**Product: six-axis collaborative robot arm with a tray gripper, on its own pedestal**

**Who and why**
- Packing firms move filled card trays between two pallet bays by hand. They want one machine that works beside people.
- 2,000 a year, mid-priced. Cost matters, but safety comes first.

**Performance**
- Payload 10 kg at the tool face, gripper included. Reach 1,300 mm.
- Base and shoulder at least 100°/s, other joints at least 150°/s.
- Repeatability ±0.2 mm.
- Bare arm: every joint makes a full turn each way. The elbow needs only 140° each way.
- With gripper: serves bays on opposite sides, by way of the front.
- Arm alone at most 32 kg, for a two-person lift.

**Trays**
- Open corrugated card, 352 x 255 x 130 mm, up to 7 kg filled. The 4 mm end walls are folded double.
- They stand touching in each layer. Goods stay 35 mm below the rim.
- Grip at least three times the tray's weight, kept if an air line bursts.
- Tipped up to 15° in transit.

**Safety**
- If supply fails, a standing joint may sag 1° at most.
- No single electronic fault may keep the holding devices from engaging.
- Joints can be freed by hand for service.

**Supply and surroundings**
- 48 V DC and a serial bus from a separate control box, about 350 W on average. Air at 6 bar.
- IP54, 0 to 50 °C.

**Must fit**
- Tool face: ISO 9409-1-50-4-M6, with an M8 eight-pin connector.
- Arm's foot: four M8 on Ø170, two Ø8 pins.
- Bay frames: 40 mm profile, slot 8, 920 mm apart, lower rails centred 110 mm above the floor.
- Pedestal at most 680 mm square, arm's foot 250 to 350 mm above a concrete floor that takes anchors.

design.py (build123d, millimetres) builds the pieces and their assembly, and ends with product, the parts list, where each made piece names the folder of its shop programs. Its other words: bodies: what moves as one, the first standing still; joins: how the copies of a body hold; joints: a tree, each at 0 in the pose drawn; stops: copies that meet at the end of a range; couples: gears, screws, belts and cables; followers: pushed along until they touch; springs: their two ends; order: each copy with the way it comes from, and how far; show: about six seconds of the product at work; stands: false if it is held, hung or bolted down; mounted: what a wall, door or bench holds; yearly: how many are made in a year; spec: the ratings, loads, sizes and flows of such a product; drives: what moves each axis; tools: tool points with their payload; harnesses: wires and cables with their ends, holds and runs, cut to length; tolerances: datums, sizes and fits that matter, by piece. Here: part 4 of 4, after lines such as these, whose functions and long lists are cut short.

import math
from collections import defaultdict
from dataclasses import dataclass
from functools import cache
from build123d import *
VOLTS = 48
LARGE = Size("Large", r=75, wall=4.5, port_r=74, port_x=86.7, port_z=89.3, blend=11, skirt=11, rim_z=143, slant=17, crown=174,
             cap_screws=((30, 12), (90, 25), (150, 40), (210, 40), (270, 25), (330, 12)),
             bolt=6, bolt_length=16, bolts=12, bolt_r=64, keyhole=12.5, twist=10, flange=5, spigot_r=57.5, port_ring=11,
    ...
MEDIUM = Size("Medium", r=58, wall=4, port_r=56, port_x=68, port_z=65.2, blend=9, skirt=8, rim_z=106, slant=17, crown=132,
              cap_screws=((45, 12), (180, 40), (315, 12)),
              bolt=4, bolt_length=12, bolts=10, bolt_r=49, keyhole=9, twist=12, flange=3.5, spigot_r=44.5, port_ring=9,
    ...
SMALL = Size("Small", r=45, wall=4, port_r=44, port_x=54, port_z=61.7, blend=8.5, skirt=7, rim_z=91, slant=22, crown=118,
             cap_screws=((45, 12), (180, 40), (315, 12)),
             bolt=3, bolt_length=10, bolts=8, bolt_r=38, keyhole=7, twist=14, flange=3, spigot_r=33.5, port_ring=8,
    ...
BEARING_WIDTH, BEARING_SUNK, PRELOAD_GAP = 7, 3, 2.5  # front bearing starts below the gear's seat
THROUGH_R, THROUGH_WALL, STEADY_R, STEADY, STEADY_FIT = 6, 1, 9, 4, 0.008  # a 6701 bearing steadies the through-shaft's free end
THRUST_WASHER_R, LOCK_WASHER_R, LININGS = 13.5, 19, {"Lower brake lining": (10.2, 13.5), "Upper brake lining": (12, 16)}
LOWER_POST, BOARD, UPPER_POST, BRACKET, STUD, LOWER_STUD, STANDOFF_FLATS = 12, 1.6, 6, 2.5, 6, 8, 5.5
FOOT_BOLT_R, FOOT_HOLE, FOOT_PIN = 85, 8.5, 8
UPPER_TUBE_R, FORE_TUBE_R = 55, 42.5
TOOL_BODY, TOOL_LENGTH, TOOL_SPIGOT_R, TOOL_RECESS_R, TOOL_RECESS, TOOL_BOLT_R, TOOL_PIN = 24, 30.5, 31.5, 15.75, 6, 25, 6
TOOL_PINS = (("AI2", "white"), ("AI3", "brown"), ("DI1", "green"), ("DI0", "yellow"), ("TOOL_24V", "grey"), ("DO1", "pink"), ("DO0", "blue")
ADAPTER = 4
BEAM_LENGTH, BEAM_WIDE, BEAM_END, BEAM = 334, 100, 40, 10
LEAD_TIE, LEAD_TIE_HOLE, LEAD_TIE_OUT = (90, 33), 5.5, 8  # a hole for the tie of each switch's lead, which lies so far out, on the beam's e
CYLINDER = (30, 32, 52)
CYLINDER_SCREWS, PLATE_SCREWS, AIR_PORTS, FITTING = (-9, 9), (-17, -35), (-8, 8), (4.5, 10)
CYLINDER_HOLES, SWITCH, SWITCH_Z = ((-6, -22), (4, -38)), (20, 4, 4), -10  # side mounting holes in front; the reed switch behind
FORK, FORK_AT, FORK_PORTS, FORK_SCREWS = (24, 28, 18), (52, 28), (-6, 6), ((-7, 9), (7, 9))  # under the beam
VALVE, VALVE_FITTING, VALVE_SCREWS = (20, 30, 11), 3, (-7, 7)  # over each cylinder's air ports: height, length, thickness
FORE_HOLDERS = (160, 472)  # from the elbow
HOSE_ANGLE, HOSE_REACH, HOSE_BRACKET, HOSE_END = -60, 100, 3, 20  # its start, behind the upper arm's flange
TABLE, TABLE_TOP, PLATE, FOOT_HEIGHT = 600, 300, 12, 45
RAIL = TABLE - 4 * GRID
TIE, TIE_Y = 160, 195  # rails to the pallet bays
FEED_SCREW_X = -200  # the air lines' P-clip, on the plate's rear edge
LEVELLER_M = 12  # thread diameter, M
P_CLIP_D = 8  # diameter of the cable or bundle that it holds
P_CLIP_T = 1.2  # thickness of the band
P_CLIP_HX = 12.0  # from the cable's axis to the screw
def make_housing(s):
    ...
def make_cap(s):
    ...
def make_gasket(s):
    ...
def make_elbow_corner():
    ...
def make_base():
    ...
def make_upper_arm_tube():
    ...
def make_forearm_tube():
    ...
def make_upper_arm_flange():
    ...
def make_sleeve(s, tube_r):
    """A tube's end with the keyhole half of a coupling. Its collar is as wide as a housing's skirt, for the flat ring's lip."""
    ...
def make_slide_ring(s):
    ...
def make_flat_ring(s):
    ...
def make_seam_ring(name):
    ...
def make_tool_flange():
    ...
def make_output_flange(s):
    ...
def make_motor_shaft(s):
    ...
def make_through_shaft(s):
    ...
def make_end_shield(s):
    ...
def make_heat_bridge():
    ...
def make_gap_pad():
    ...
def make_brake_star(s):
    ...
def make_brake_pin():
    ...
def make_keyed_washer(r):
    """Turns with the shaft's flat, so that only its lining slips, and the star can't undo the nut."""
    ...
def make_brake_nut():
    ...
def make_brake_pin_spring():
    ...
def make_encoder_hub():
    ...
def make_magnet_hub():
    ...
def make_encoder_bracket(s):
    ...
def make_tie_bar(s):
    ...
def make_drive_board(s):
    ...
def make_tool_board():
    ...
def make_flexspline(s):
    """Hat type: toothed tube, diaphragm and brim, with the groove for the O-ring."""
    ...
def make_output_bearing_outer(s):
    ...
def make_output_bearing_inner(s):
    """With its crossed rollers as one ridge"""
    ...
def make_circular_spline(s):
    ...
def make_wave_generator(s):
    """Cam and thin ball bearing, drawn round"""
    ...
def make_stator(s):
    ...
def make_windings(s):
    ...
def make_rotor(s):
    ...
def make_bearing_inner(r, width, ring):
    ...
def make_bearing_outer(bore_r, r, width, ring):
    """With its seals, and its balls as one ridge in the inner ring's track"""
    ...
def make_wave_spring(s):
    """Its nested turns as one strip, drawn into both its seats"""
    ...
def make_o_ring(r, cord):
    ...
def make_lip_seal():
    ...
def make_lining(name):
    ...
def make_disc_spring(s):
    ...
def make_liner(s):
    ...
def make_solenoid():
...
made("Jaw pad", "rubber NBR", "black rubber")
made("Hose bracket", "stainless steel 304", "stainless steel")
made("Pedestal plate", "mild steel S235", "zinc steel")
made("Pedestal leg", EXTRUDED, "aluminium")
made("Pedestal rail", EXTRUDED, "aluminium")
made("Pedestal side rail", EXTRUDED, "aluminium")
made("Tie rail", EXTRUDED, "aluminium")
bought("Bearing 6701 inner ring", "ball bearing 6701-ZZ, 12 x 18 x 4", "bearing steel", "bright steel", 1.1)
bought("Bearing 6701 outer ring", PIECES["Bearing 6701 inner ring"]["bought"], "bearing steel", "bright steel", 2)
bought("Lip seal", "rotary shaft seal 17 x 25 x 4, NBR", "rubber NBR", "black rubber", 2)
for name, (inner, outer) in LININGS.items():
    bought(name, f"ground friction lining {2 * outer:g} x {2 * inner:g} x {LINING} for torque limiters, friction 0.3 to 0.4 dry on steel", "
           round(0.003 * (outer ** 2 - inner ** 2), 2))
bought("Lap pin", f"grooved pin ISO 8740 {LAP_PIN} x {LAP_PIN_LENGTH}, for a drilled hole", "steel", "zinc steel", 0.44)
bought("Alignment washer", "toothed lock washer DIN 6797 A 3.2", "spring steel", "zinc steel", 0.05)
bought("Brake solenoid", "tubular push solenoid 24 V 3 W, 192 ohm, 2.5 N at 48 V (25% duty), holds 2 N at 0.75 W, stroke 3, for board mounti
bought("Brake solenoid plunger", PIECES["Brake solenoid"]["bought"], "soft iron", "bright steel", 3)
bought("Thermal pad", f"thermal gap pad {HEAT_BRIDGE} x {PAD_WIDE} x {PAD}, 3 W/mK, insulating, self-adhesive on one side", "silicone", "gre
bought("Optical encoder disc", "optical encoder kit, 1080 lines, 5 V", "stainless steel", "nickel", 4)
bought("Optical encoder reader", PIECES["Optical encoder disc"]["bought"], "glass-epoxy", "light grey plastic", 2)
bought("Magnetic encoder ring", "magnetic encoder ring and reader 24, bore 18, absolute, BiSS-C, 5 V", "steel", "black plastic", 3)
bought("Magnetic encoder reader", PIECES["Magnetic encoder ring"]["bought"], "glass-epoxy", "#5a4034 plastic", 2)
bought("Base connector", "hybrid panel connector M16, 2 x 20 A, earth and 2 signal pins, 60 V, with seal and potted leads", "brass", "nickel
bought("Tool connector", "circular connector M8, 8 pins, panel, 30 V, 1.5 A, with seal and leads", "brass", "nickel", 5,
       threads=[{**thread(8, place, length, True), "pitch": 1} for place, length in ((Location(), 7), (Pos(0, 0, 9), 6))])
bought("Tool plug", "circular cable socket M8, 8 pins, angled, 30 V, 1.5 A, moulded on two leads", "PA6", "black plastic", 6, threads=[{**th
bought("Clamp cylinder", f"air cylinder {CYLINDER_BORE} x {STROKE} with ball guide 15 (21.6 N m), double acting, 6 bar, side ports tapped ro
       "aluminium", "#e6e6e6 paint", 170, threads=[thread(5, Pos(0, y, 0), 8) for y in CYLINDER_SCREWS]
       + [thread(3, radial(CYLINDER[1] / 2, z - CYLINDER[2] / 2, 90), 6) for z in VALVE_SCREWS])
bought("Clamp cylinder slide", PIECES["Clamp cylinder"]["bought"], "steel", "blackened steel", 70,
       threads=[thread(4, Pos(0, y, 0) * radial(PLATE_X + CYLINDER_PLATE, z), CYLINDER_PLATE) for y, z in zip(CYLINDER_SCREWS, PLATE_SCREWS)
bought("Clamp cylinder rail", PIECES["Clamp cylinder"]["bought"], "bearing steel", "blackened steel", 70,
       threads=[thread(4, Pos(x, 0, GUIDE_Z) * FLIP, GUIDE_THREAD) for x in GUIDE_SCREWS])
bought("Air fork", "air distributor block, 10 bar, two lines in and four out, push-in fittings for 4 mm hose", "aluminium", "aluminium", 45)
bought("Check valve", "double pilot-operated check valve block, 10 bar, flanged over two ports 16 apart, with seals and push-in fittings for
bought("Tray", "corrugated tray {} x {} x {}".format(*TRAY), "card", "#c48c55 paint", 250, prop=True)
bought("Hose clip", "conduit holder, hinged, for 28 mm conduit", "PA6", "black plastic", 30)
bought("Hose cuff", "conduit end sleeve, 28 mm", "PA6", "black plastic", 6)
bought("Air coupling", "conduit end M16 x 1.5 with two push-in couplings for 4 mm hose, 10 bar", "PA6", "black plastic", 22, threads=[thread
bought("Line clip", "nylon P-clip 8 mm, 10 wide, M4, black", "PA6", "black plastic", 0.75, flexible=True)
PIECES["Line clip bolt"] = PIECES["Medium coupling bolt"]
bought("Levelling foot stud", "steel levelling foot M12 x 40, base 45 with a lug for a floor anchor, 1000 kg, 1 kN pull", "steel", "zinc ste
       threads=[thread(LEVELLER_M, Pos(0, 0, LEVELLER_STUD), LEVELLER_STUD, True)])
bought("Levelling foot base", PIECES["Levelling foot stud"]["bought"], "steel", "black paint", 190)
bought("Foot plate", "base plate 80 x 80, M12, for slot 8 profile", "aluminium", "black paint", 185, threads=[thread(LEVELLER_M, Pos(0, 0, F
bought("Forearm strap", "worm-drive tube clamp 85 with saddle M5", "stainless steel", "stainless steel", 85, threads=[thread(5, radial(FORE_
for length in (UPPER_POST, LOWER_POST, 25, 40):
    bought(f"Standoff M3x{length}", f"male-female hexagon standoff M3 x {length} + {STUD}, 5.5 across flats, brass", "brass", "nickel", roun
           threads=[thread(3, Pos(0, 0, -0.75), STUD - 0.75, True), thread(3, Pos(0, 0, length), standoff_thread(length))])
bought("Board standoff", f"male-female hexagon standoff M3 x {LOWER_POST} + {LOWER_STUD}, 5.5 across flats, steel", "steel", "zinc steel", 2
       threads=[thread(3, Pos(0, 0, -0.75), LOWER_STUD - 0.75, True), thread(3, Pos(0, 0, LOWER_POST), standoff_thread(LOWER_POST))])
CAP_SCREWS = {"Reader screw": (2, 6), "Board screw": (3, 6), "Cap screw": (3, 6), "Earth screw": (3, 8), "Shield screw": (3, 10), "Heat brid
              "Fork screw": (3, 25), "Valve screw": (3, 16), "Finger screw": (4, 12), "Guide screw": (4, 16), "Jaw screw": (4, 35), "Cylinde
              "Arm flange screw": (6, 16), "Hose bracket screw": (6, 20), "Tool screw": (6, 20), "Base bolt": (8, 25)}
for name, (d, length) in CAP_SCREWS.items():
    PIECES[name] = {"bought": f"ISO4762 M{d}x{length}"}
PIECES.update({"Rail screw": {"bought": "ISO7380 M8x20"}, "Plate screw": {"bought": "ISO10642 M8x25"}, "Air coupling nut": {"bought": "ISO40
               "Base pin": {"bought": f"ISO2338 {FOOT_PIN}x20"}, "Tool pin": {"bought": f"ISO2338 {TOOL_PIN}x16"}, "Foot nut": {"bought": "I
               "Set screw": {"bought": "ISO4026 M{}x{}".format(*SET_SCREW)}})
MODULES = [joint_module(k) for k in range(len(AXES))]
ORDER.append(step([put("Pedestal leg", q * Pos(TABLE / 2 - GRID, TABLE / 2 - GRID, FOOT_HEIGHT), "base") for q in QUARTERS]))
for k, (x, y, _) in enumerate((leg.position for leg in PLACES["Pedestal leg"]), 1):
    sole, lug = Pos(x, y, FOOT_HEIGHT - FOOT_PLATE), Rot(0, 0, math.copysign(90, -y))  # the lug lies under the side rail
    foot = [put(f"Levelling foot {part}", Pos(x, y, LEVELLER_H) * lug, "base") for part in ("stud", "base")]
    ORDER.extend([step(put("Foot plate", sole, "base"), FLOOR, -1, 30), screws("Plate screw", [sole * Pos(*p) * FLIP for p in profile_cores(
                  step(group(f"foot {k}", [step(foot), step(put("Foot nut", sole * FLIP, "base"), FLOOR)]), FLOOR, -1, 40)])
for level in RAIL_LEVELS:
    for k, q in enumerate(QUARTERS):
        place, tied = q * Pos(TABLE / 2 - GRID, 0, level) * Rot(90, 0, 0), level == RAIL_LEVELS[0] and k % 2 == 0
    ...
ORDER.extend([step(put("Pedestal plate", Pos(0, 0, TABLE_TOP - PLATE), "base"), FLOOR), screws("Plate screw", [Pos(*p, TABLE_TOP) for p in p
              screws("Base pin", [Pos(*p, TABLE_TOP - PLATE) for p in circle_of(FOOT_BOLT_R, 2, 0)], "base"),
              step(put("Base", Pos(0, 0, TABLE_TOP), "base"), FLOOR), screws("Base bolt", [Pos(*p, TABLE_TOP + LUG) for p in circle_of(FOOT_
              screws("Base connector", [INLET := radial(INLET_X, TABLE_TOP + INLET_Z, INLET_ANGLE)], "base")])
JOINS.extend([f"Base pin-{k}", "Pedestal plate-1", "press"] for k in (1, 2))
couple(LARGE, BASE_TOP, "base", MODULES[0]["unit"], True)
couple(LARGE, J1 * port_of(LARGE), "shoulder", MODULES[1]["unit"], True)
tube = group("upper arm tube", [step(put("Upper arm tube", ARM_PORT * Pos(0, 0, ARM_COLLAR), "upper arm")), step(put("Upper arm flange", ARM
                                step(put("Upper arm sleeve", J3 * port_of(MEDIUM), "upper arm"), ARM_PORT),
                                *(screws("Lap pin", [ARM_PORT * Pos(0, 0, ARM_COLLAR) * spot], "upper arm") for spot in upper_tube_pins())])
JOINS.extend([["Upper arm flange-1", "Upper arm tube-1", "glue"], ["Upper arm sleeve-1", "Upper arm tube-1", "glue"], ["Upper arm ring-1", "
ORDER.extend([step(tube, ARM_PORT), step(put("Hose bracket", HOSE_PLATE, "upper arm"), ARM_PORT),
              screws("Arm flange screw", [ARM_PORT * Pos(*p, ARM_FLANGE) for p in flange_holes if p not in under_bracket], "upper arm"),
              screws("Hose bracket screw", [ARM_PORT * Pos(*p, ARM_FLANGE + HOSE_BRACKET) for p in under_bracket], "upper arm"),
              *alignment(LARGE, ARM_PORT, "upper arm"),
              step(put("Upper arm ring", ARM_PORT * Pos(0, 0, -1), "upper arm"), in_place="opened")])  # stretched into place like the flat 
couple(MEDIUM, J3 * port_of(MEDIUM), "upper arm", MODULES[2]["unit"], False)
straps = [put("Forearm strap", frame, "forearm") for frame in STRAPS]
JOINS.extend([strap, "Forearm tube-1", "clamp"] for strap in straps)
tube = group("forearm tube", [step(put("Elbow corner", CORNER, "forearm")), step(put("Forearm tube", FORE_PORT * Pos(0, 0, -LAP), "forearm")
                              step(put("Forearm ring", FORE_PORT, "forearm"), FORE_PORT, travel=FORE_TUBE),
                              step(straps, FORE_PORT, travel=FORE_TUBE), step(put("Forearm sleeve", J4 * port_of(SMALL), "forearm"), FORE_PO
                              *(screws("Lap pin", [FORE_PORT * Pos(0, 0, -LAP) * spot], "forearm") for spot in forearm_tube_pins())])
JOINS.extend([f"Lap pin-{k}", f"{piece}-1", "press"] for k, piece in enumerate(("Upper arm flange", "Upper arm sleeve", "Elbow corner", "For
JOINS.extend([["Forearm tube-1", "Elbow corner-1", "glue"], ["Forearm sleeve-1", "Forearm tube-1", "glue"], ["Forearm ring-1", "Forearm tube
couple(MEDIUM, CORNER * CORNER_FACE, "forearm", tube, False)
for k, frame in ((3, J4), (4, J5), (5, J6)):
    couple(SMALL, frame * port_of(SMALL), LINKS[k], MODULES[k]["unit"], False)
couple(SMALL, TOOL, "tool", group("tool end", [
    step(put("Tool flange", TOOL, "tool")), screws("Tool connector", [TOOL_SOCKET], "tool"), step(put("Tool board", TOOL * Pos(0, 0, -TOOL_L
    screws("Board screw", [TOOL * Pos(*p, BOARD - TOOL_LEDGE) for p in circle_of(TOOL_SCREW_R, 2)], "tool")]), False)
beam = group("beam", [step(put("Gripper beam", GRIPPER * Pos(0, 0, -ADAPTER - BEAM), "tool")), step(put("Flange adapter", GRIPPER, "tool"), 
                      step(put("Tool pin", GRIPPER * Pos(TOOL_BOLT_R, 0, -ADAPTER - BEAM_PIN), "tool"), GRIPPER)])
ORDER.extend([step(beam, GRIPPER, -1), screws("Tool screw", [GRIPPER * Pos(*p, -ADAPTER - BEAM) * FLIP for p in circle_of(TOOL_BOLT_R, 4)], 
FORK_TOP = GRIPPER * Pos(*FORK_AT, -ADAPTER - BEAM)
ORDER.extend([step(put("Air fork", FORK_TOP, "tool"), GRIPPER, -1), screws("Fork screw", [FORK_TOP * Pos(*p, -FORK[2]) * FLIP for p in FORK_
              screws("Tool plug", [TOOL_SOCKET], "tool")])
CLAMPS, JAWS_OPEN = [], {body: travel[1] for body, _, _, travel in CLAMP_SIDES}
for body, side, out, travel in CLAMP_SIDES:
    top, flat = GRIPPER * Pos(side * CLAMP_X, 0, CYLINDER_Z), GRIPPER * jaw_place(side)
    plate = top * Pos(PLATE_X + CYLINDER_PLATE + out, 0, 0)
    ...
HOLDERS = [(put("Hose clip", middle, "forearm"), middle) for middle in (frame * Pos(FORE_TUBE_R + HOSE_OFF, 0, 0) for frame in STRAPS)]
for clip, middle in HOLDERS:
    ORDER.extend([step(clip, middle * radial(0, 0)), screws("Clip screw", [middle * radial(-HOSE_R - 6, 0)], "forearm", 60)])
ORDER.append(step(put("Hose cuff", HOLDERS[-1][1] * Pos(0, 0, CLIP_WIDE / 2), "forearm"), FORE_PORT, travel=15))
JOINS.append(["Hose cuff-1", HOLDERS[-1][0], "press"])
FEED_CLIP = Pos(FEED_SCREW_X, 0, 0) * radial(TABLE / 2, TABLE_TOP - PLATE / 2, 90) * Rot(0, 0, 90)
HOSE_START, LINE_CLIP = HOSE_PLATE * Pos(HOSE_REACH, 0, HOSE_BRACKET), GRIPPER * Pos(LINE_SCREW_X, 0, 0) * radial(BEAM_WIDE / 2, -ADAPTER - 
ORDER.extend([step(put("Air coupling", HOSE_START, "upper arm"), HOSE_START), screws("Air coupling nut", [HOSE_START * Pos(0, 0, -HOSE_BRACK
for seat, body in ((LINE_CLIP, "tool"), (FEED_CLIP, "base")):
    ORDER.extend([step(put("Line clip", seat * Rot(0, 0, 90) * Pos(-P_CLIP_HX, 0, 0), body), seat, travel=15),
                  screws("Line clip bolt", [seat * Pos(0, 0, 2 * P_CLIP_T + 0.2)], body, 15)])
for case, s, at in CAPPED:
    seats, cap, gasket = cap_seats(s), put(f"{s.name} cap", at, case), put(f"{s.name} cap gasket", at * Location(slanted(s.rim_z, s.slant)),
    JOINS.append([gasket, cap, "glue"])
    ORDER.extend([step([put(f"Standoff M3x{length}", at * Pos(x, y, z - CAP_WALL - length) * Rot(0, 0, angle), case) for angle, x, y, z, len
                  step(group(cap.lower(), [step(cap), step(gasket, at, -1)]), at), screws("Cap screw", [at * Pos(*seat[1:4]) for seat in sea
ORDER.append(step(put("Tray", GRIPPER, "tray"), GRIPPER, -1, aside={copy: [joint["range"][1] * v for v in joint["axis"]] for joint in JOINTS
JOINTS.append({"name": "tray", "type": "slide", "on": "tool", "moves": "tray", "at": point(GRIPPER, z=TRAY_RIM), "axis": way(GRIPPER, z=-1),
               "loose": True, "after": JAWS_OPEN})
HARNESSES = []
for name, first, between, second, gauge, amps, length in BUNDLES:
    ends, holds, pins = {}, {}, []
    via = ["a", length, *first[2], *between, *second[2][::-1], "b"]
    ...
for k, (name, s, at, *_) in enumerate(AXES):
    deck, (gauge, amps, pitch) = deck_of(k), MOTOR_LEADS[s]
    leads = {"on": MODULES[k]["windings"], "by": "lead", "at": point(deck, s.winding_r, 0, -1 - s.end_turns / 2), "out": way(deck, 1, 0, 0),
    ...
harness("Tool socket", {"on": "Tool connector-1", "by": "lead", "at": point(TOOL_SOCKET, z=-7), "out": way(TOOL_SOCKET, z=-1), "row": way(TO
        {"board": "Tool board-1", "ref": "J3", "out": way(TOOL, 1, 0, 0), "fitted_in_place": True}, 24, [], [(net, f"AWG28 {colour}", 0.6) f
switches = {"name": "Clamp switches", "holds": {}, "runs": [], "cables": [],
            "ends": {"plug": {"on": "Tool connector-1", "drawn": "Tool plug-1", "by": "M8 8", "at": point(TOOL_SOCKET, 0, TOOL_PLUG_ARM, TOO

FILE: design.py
for (body, side, *_), (cylinder, top), (x, y), signal, lengths in zip(CLAMP_SIDES, CLAMPS, lead_ties(), ("DI1", "DI0"), ((55, 70), (185, 70))):
    pin_of = {net: str(pin) for pin, (net, _) in enumerate(TOOL_PINS, 1)}
    switches["ends"][body] = {"on": cylinder, "by": "lead", "at": point(top, 0, CYLINDER[1] / 2 + SWITCH[1], SWITCH_Z), "out": way(top, 0, 1, 0)}
    hole = GRIPPER * Pos(x, y, -ADAPTER - BEAM / 2) * Rot(0, 0, side * math.degrees(math.atan2(BEAM_END - BEAM_WIDE, BEAM_LENGTH - BEAM_WIDE)))
    switches["holds"][f"{body} tie"] = {"tie": "Gripper beam-1", "at": point(hole, y=LEAD_TIE_OUT), "along": way(hole, side, 0, 0)}
    switches["runs"].append(["plug", lengths[0], f"{body} tie", lengths[1], body])
    switches["cables"].append({"kind": "2x0.14 black sensor cable", "d": 2.6, "from": "plug", "to": body,
                               "cores": [["TOOL_24V", pin_of["TOOL_24V"], "1", "brown", 0.01], [signal, pin_of[signal], "2", "blue", 0.01]]})

# air: the hose loops over the elbow, its two lines pass the wrist, and a fork under the beam leads each to both cylinders.
# Full turns are the bare arm's. While the gripper is piped, the controller's safety limits hold the joints, from this pose, to what the loops serve:
# base -45 to 225 (both pallet bays, by way of the front), shoulder -75 to 15, elbow -30 to 45, wrist 1 -60 to 25, wrist 2 -5 to 15, wrist 3 -60 to 120.
HOSE_LOOP = ((210, 140, 172), (343, 208, 180), (435, 222, 170), (545, 203, 135), (625, 150, 85), (672, 78, 35), (698, -55, -25))  # about the shoulder
WRIST_LOOP = ((40, 90, 40), (35, 70, -45), (70, 25, -145), (75, -50, -180), (20, -80, -135), (-25, -70, -60))  # behind the wrist, about wrist 1
air = {"name": "Air", "ends": {"coupling": {"on": "Air coupling-1", "by": "fitting", "at": point(HOSE_START, z=HOSE_END), "out": way(HOSE_START)}},
       "holds": {**{f"clip {k}": {"by": clip, "at": point(middle), "along": way(middle)} for k, (clip, middle) in enumerate(HOLDERS, 1)},
                 "beam": {"by": "Line clip-1", "at": point(LINE_CLIP, 0, -P_CLIP_HX, P_CLIP_D / 2 + P_CLIP_T), "along": way(GRIPPER, z=-1)}},
       "runs": [{"via": ["coupling", 880, *(point(J2, *p) for p in HOSE_LOOP), "clip 1", FORE_HOLDERS[1] - FORE_HOLDERS[0] + 0.5, "clip 2"], "cover": "conduit 20"},
                ["clip 2", 480, *(point(J4, *p) for p in WRIST_LOOP), "beam"]], "cables": []}
for line, at, ports, lengths in zip(("grip", "release"), FORK_PORTS, (AIR_PORTS, AIR_PORTS[::-1]), ((100, 87, 201), (100, 102, 216))):
    inlet, *outlets = [{"on": "Air fork-1", "by": "fitting", "at": point(FORK_TOP * root, z=FITTING[1]), "out": way(FORK_TOP * root)} for root in fork_fittings(at)]
    air["ends"][line] = inlet
    air["runs"].append(["beam", lengths[0], line])
    air["cables"].append({"kind": "black PU hose 4x2.5", "d": 4, "from": "coupling", "to": line})
    for (cylinder, top), outlet, x, length in zip(CLAMPS, outlets, ports, lengths[1:]):
        port = {"on": f"Check valve-{cylinder[-1]}", "by": "fitting", "at": point(top, x, CYLINDER[1] / 2 + VALVE[2] + VALVE_FITTING, -CYLINDER[2] / 2), "out": way(top, 0, 1, 0)}
        HARNESSES.append({"name": f"Air {line} {cylinder[-1]}", "ends": {"fork": outlet, "clamp": port}, "runs": [["fork", length, "clamp"]],
                          "cables": [{"kind": "black PU hose 4x2.5", "d": 4, "from": "fork", "to": "clamp"}]})
FEED_LOOP = ((65, 250, 420), (70, 340, 320), (80, 375, 120), (0, 360, 60), (-80, 330, 150), (-130, 310, 265))  # hangs behind the pedestal
HARNESSES.extend([switches, air, {
    "name": "Air feed",
    "ends": {"coupling": {"on": "Air coupling-1", "by": "fitting", "at": point(HOSE_START, z=-14), "out": way(HOSE_START, z=-1), "row": way(HOSE_START, 0, 1, 0), "pitch": 7},
             "valve": {"by": "open", "at": [FEED_SCREW_X - 60, TABLE / 2 + 20, 60], "out": [0, 0, 1]}},
    "holds": {"plate": {"by": "Line clip-2", "at": point(FEED_CLIP, 0, -P_CLIP_HX, P_CLIP_D / 2 + P_CLIP_T), "along": way(FEED_CLIP, 1, 0, 0)}},
    "runs": [{"via": ["coupling", 900, *map(list, FEED_LOOP), "plate"], "cover": "braid"}, ["plate", 245, "valve"]],
    "cables": [{"kind": "black PU hose 4x2.5", "d": 4, "from": "valve", "to": "coupling"}] * 2}])


def copies(name, piece):
    return [place * piece for place in PLACES[name]]


if __name__ == "__main__":
    assembly = Compound(children=[
        *copies("Large housing", make_housing(LARGE)),  # Large housing
        *copies("Large cap", make_cap(LARGE)),  # Large cap
        *copies("Large cap gasket", make_gasket(LARGE)),  # Large cap gasket
        *copies("Large output flange", make_output_flange(LARGE)),  # Large output flange
        *copies("Large motor shaft", make_motor_shaft(LARGE)),  # Large motor shaft
        *copies("Large through-shaft", make_through_shaft(LARGE)),  # Large through-shaft
        *copies("Large end shield", make_end_shield(LARGE)),  # Large end shield
        *copies("Large brake star", make_brake_star(LARGE)),  # Large brake star
        *copies("Large encoder bracket", make_encoder_bracket(LARGE)),  # Large encoder bracket
        *copies("Large tie bar", make_tie_bar(LARGE)),  # Large tie bar
        *copies("Large drive board", make_drive_board(LARGE)),  # Large drive board
        *copies("Large slide ring", make_slide_ring(LARGE)),  # Large slide ring
        *copies("Large flat ring", make_flat_ring(LARGE)),  # Large flat ring
        *copies("Large flexspline", make_flexspline(LARGE)),  # Large flexspline
        *copies("Large output bearing outer ring", make_output_bearing_outer(LARGE)),  # Large output bearing outer ring
        *copies("Large output bearing inner ring", make_output_bearing_inner(LARGE)),  # Large output bearing inner ring
        *copies("Large circular spline", make_circular_spline(LARGE)),  # Large circular spline
        *copies("Large wave generator", make_wave_generator(LARGE)),  # Large wave generator
        *copies("Large motor stator", make_stator(LARGE)),  # Large motor stator
        *copies("Large motor windings", make_windings(LARGE)),  # Large motor windings
        *copies("Large motor rotor", make_rotor(LARGE)),  # Large motor rotor
        *copies("Large gear O-ring", make_o_ring(LARGE.o_ring_r, 1.5)),  # Large gear O-ring
        *copies("Large output O-ring", make_o_ring(LARGE.output_ring_r, 1)),  # Large output O-ring
        *copies("Large brake disc spring", make_disc_spring(LARGE)),  # Large brake disc spring
        *copies("Large shaft liner", make_liner(LARGE)),  # Large shaft liner
        *copies("Large gear screw", make_cap_screw(LARGE.screw, LARGE.screw_length)),  # Large gear screw
        *copies("Large coupling bolt", make_hex_bolt(LARGE.bolt, LARGE.bolt_length)),  # Large coupling bolt
        *copies("Bearing 6805 inner ring", make_bearing_inner(LARGE.journal_r, BEARING_WIDTH, 1.9)),  # Bearing 6805 inner ring
        *copies("Bearing 6805 outer ring", make_bearing_outer(LARGE.journal_r, LARGE.bearing_r, BEARING_WIDTH, 1.9)),  # Bearing 6805 outer ring
        *copies("Wave spring 6805", make_wave_spring(LARGE)),  # Wave spring 6805
        *copies("Alignment screw M3x20", make_cap_screw(3, 20)),  # Alignment screw M3x20
        *copies("Medium housing", make_housing(MEDIUM)),  # Medium housing
        *copies("Medium cap", make_cap(MEDIUM)),  # Medium cap
        *copies("Medium cap gasket", make_gasket(MEDIUM)),  # Medium cap gasket
        *copies("Medium output flange", make_output_flange(MEDIUM)),  # Medium output flange
        *copies("Medium motor shaft", make_motor_shaft(MEDIUM)),  # Medium motor shaft
        *copies("Medium through-shaft", make_through_shaft(MEDIUM)),  # Medium through-shaft
        *copies("Medium end shield", make_end_shield(MEDIUM)),  # Medium end shield
        *copies("Medium brake star", make_brake_star(MEDIUM)),  # Medium brake star
        *copies("Medium encoder bracket", make_encoder_bracket(MEDIUM)),  # Medium encoder bracket
        *copies("Medium tie bar", make_tie_bar(MEDIUM)),  # Medium tie bar
        *copies("Medium drive board", make_drive_board(MEDIUM)),  # Medium drive board
        *copies("Medium slide ring", make_slide_ring(MEDIUM)),  # Medium slide ring
        *copies("Medium flat ring", make_flat_ring(MEDIUM)),  # Medium flat ring
        *copies("Medium flexspline", make_flexspline(MEDIUM)),  # Medium flexspline
        *copies("Medium output bearing outer ring", make_output_bearing_outer(MEDIUM)),  # Medium output bearing outer ring
        *copies("Medium output bearing inner ring", make_output_bearing_inner(MEDIUM)),  # Medium output bearing inner ring
        *copies("Medium circular spline", make_circular_spline(MEDIUM)),  # Medium circular spline
        *copies("Medium wave generator", make_wave_generator(MEDIUM)),  # Medium wave generator
        *copies("Medium motor stator", make_stator(MEDIUM)),  # Medium motor stator
        *copies("Medium motor windings", make_windings(MEDIUM)),  # Medium motor windings
        *copies("Medium motor rotor", make_rotor(MEDIUM)),  # Medium motor rotor
        *copies("Medium gear O-ring", make_o_ring(MEDIUM.o_ring_r, 1.5)),  # Medium gear O-ring
        *copies("Medium output O-ring", make_o_ring(MEDIUM.output_ring_r, 1)),  # Medium output O-ring
        *copies("Medium brake disc spring", make_disc_spring(MEDIUM)),  # Medium brake disc spring
        *copies("Medium shaft liner", make_liner(MEDIUM)),  # Medium shaft liner
        *copies("Medium gear screw", make_cap_screw(MEDIUM.screw, MEDIUM.screw_length)),  # Medium gear screw
        *copies("Medium coupling bolt", make_hex_bolt(MEDIUM.bolt, MEDIUM.bolt_length)),  # Medium coupling bolt
        *copies("Bearing 6804 inner ring", make_bearing_inner(SMALL.journal_r, BEARING_WIDTH, 1.9)),  # Bearing 6804 inner ring
        *copies("Bearing 6804 outer ring", make_bearing_outer(SMALL.journal_r, SMALL.bearing_r, BEARING_WIDTH, 1.9)),  # Bearing 6804 outer ring
        *copies("Wave spring 6804", make_wave_spring(SMALL)),  # Wave spring 6804
        *copies("Alignment screw M3x12", make_cap_screw(3, 12)),  # Alignment screw M3x12
        *copies("Small housing", make_housing(SMALL)),  # Small housing
        *copies("Small cap", make_cap(SMALL)),  # Small cap
        *copies("Small cap gasket", make_gasket(SMALL)),  # Small cap gasket
        *copies("Small output flange", make_output_flange(SMALL)),  # Small output flange
        *copies("Small motor shaft", make_motor_shaft(SMALL)),  # Small motor shaft
        *copies("Small through-shaft", make_through_shaft(SMALL)),  # Small through-shaft
        *copies("Small end shield", make_end_shield(SMALL)),  # Small end shield
        *copies("Small brake star", make_brake_star(SMALL)),  # Small brake star
        *copies("Small encoder bracket", make_encoder_bracket(SMALL)),  # Small encoder bracket
        *copies("Small tie bar", make_tie_bar(SMALL)),  # Small tie bar
        *copies("Small drive board", make_drive_board(SMALL)),  # Small drive board
        *copies("Small slide ring", make_slide_ring(SMALL)),  # Small slide ring
        *copies("Small flat ring", make_flat_ring(SMALL)),  # Small flat ring
        *copies("Small flexspline", make_flexspline(SMALL)),  # Small flexspline
        *copies("Small output bearing outer ring", make_output_bearing_outer(SMALL)),  # Small output bearing outer ring
        *copies("Small output bearing inner ring", make_output_bearing_inner(SMALL)),  # Small output bearing inner ring
        *copies("Small circular spline", make_circular_spline(SMALL)),  # Small circular spline
        *copies("Small wave generator", make_wave_generator(SMALL)),  # Small wave generator
        *copies("Small motor stator", make_stator(SMALL)),  # Small motor stator
        *copies("Small motor windings", make_windings(SMALL)),  # Small motor windings
        *copies("Small motor rotor", make_rotor(SMALL)),  # Small motor rotor
        *copies("Small gear O-ring", make_o_ring(SMALL.o_ring_r, 1.5)),  # Small gear O-ring
        *copies("Small output O-ring", make_o_ring(SMALL.output_ring_r, 1)),  # Small output O-ring
        *copies("Small brake disc spring", make_disc_spring(SMALL)),  # Small brake disc spring
        *copies("Small shaft liner", make_liner(SMALL)),  # Small shaft liner
        *copies("Small gear screw", make_cap_screw(SMALL.screw, SMALL.screw_length)),  # Small gear screw
        *copies("Small coupling bolt", make_hex_bolt(SMALL.bolt, SMALL.bolt_length)),  # Small coupling bolt
        *copies("Brake pin", make_brake_pin()),  # Brake pin
        *copies("Brake nut", make_brake_nut()),  # Brake nut
        *copies("Brake pin spring", make_brake_pin_spring()),  # Brake pin spring
        *copies("Brake thrust washer", make_keyed_washer(THRUST_WASHER_R)),  # Brake thrust washer
        *copies("Brake lock washer", make_keyed_washer(LOCK_WASHER_R)),  # Brake lock washer
        *copies("Heat bridge", make_heat_bridge()),  # Heat bridge
        *copies("Encoder hub", make_encoder_hub()),  # Encoder hub
        *copies("Magnet hub", make_magnet_hub()),  # Magnet hub
        *copies("Base", make_base()),  # Base
        *copies("Upper arm flange", make_upper_arm_flange()),  # Upper arm flange
        *copies("Upper arm tube", make_upper_arm_tube()),  # Upper arm tube
        *copies("Upper arm sleeve", make_sleeve(MEDIUM, UPPER_TUBE_R)),  # Upper arm sleeve
        *copies("Elbow corner", make_elbow_corner()),  # Elbow corner
        *copies("Forearm tube", make_forearm_tube()),  # Forearm tube
        *copies("Forearm sleeve", make_sleeve(SMALL, FORE_TUBE_R)),  # Forearm sleeve
        *copies("Upper arm ring", make_seam_ring("Upper arm ring")),  # Upper arm ring
        *copies("Forearm ring", make_seam_ring("Forearm ring")),  # Forearm ring
        *copies("Tool flange", make_tool_flange()),  # Tool flange
        *copies("Tool board", make_tool_board()),  # Tool board
        *copies("Flange adapter", make_flange_adapter()),  # Flange adapter
        *copies("Gripper beam", make_gripper_beam()),  # Gripper beam
        *copies("Gripper finger", make_gripper_finger()),  # Gripper finger
        *copies("Jaw spacer", make_jaw_spacer()),  # Jaw spacer
        *copies("Gripper jaw", make_gripper_jaw()),  # Gripper jaw
        *copies("Jaw peg", make_jaw_peg()),  # Jaw peg
        *copies("Jaw pad", make_jaw_pad()),  # Jaw pad
        *copies("Hose bracket", make_hose_bracket()),  # Hose bracket
        *copies("Pedestal plate", make_pedestal_plate()),  # Pedestal plate
        *copies("Pedestal leg", make_pedestal_leg()),  # Pedestal leg
        *copies("Pedestal rail", make_rail(RAIL, 2)),  # Pedestal rail
        *copies("Pedestal side rail", make_rail(RAIL, 2, side_key_holes())),  # Pedestal side rail
        *copies("Tie rail", make_rail(TIE, 1)),  # Tie rail
        *copies("Bearing 6701 inner ring", make_bearing_inner(THROUGH_R, STEADY, 0.9)),  # Bearing 6701 inner ring
        *copies("Bearing 6701 outer ring", make_bearing_outer(THROUGH_R, STEADY_R, STEADY, 0.9)),  # Bearing 6701 outer ring
        *copies("Lip seal", make_lip_seal()),  # Lip seal
        *copies("Lower brake lining", make_lining("Lower brake lining")),  # Lower brake lining
        *copies("Upper brake lining", make_lining("Upper brake lining")),  # Upper brake lining
        *copies("Brake solenoid", make_solenoid()),  # Brake solenoid
        *copies("Brake solenoid plunger", make_solenoid_plunger()),  # Brake solenoid plunger
        *copies("Thermal pad", make_gap_pad()),  # Thermal pad
        *copies("Optical encoder disc", make_encoder_disc()),  # Optical encoder disc
        *copies("Optical encoder reader", make_optical_reader()),  # Optical encoder reader
        *copies("Magnetic encoder ring", make_magnet_ring()),  # Magnetic encoder ring
        *copies("Magnetic encoder reader", make_magnetic_reader()),  # Magnetic encoder reader
        *copies("Base connector", make_base_connector()),  # Base connector
        *copies("Tool connector", make_tool_connector()),  # Tool connector
        *copies("Clamp cylinder", make_cylinder_body()),  # Clamp cylinder
        *copies("Clamp cylinder slide", make_cylinder_slide()),  # Clamp cylinder slide
        *copies("Clamp cylinder rail", make_cylinder_rail()),  # Clamp cylinder rail
        *copies("Air fork", make_air_fork()),  # Air fork
        *copies("Check valve", make_check_valve()),  # Check valve
        *copies("Tool plug", make_tool_plug()),  # Tool plug
        *copies("Tray", make_tray()),  # Tray
        *copies("Hose clip", make_hose_clip()),  # Hose clip
        *copies("Hose cuff", make_hose_cuff()),  # Hose cuff
        *copies("Air coupling", make_air_coupling()),  # Air coupling
        *copies("Line clip", make_p_clip_band()),  # Line clip
        *copies("Line clip bolt", make_hex_bolt(MEDIUM.bolt, MEDIUM.bolt_length)),  # Line clip bolt
        *copies("Levelling foot stud", make_leveller_stud()),  # Levelling foot stud
        *copies("Levelling foot base", make_leveller_base()),  # Levelling foot base
        *copies("Foot plate", make_foot_plate()),  # Foot plate
        *copies("Forearm strap", make_forearm_strap()),  # Forearm strap
        *copies("Standoff M3x6", make_standoff(6)),  # Standoff M3x6
        *copies("Standoff M3x12", make_standoff(12)),  # Standoff M3x12
        *copies("Standoff M3x25", make_standoff(25)),  # Standoff M3x25
        *copies("Standoff M3x40", make_standoff(40)),  # Standoff M3x40
        *copies("Board standoff", make_standoff(LOWER_POST, LOWER_STUD)),  # Board standoff
        *copies("Shield screw", make_cap_screw(*CAP_SCREWS["Shield screw"])),  # Shield screw
        *copies("Earth screw", make_cap_screw(*CAP_SCREWS["Earth screw"])),  # Earth screw
        *copies("Fork screw", make_cap_screw(*CAP_SCREWS["Fork screw"])),  # Fork screw
        *copies("Valve screw", make_cap_screw(*CAP_SCREWS["Valve screw"])),  # Valve screw
        *copies("Reader screw", make_cap_screw(*CAP_SCREWS["Reader screw"])),  # Reader screw
        *copies("Board screw", make_cap_screw(*CAP_SCREWS["Board screw"])),  # Board screw
        *copies("Cap screw", make_cap_screw(*CAP_SCREWS["Cap screw"])),  # Cap screw
        *copies("Heat bridge screw", make_cap_screw(*CAP_SCREWS["Heat bridge screw"])),  # Heat bridge screw
        *copies("Finger screw", make_cap_screw(*CAP_SCREWS["Finger screw"])),  # Finger screw
        *copies("Jaw screw", make_cap_screw(*CAP_SCREWS["Jaw screw"])),  # Jaw screw
        *copies("Guide screw", make_cap_screw(*CAP_SCREWS["Guide screw"])),  # Guide screw
        *copies("Cylinder screw", make_cap_screw(*CAP_SCREWS["Cylinder screw"])),  # Cylinder screw
        *copies("Clip screw", make_cap_screw(*CAP_SCREWS["Clip screw"])),  # Clip screw
        *copies("Arm flange screw", make_cap_screw(*CAP_SCREWS["Arm flange screw"])),  # Arm flange screw
        *copies("Hose bracket screw", make_cap_screw(*CAP_SCREWS["Hose bracket screw"])),  # Hose bracket screw
        *copies("Tool screw", make_cap_screw(*CAP_SCREWS["Tool screw"])),  # Tool screw
        *copies("Base bolt", make_cap_screw(*CAP_SCREWS["Base bolt"])),  # Base bolt
        *copies("Rail screw", make_rail_screw()),  # Rail screw
        *copies("Plate screw", make_plate_screw()),  # Plate screw
        *copies("Air coupling nut", make_nut(16, 24, 8)),  # Air coupling nut
        *copies("Base pin", make_dowel(FOOT_PIN, 20)),  # Base pin
        *copies("Tool pin", make_dowel(TOOL_PIN, 16)),  # Tool pin
        *copies("Foot nut", make_nut(LEVELLER_M, 18, 6)),  # Foot nut
        *copies("Set screw", make_set_screw()),  # Set screw
        *copies("Lap pin", make_lap_pin()),  # Lap pin
        *copies("Alignment washer", make_alignment_washer()),  # Alignment washer
    ])

product = {
    "name": "Six-axis collaborative robot arm, 10 kg, with tray gripper on a pedestal",
    "yearly": 2000,
    "pieces": PIECES, "bodies": BODIES, "joins": JOINS, "joints": JOINTS, "couples": COUPLES, "followers": FOLLOWERS, "stops": STOPS, "springs": SPRINGS,
    "drives": DRIVES, "order": ORDER, "harnesses": HARNESSES,
    # the wave generator has to run true in its gear: the motor's bores are held to the gear's seat and pocket
    "tolerances": {f"{s.name} housing": {
        "general": "ISO 2768-mK", "datums": [[s.o_ring_r, 0, s.seat], [s.gear_r, 0, s.seat - s.brim]],
        "features": [{"at": [s.gear_r, 0, s.seat - s.brim], "size": "H7"}, {"at": [s.bearing_r, 0, s.seat], "size": "H6", "position": 0.03, "ra": 0.8},
                     {"at": [-s.stator_r, 0, s.stack_z + s.stack], "size": "H7", "position": 0.03}]} for s in (LARGE, MEDIUM, SMALL)},
    "tools": [{"on": "Tool flange-1", "at": point(GRIPPER), "payload_kg": 10}],
    # each foot is held down by an M10 floor anchor, which comes with the site: the shoulder's peak torque lifts a foot with 320 N at most.
    # The pallet bays' frames are screwed to the tie rails
    "stands": False, "mounted": [f"{piece}-{k}" for piece in ("Tie rail", "Levelling foot base") for k in range(1, 5)],
    "spec": {"grams": 28900 + 55500 + 2000 + 250 + 600, "volts": VOLTS, "watts": 350, "ip": 54, "celsius": [0, 50], "ambient": 50,
             "mates": [["Tool flange-1", f"PCD {2 * TOOL_BOLT_R}"], ["Base-1", f"PCD {2 * FOOT_BOLT_R}"]]},
    "show": [{"move": {"base": 25, "shoulder": -12, "elbow": 22, "wrist 1": 18, "wrist 2": 12, "wrist 3": -15}, "seconds": 1},
             {"move": {"base": 180, "shoulder": -50, "elbow": 25, "wrist 1": -25, "wrist 2": 0, "wrist 3": -40}, "seconds": 2.2},
             {"move": {"shoulder": -70, "elbow": 15, "wrist 1": -55}, "seconds": 0.8},
             {"move": JAWS_OPEN, "seconds": 0.4},
             {"move": {"right jaw": 0, "left jaw": 0}, "seconds": 0.4},
             {"move": {"shoulder": -50, "elbow": 25, "wrist 1": -25}, "seconds": 0.8},
             {"move": dict.fromkeys((axis[0] for axis in AXES), 0), "seconds": 2.5}],
}
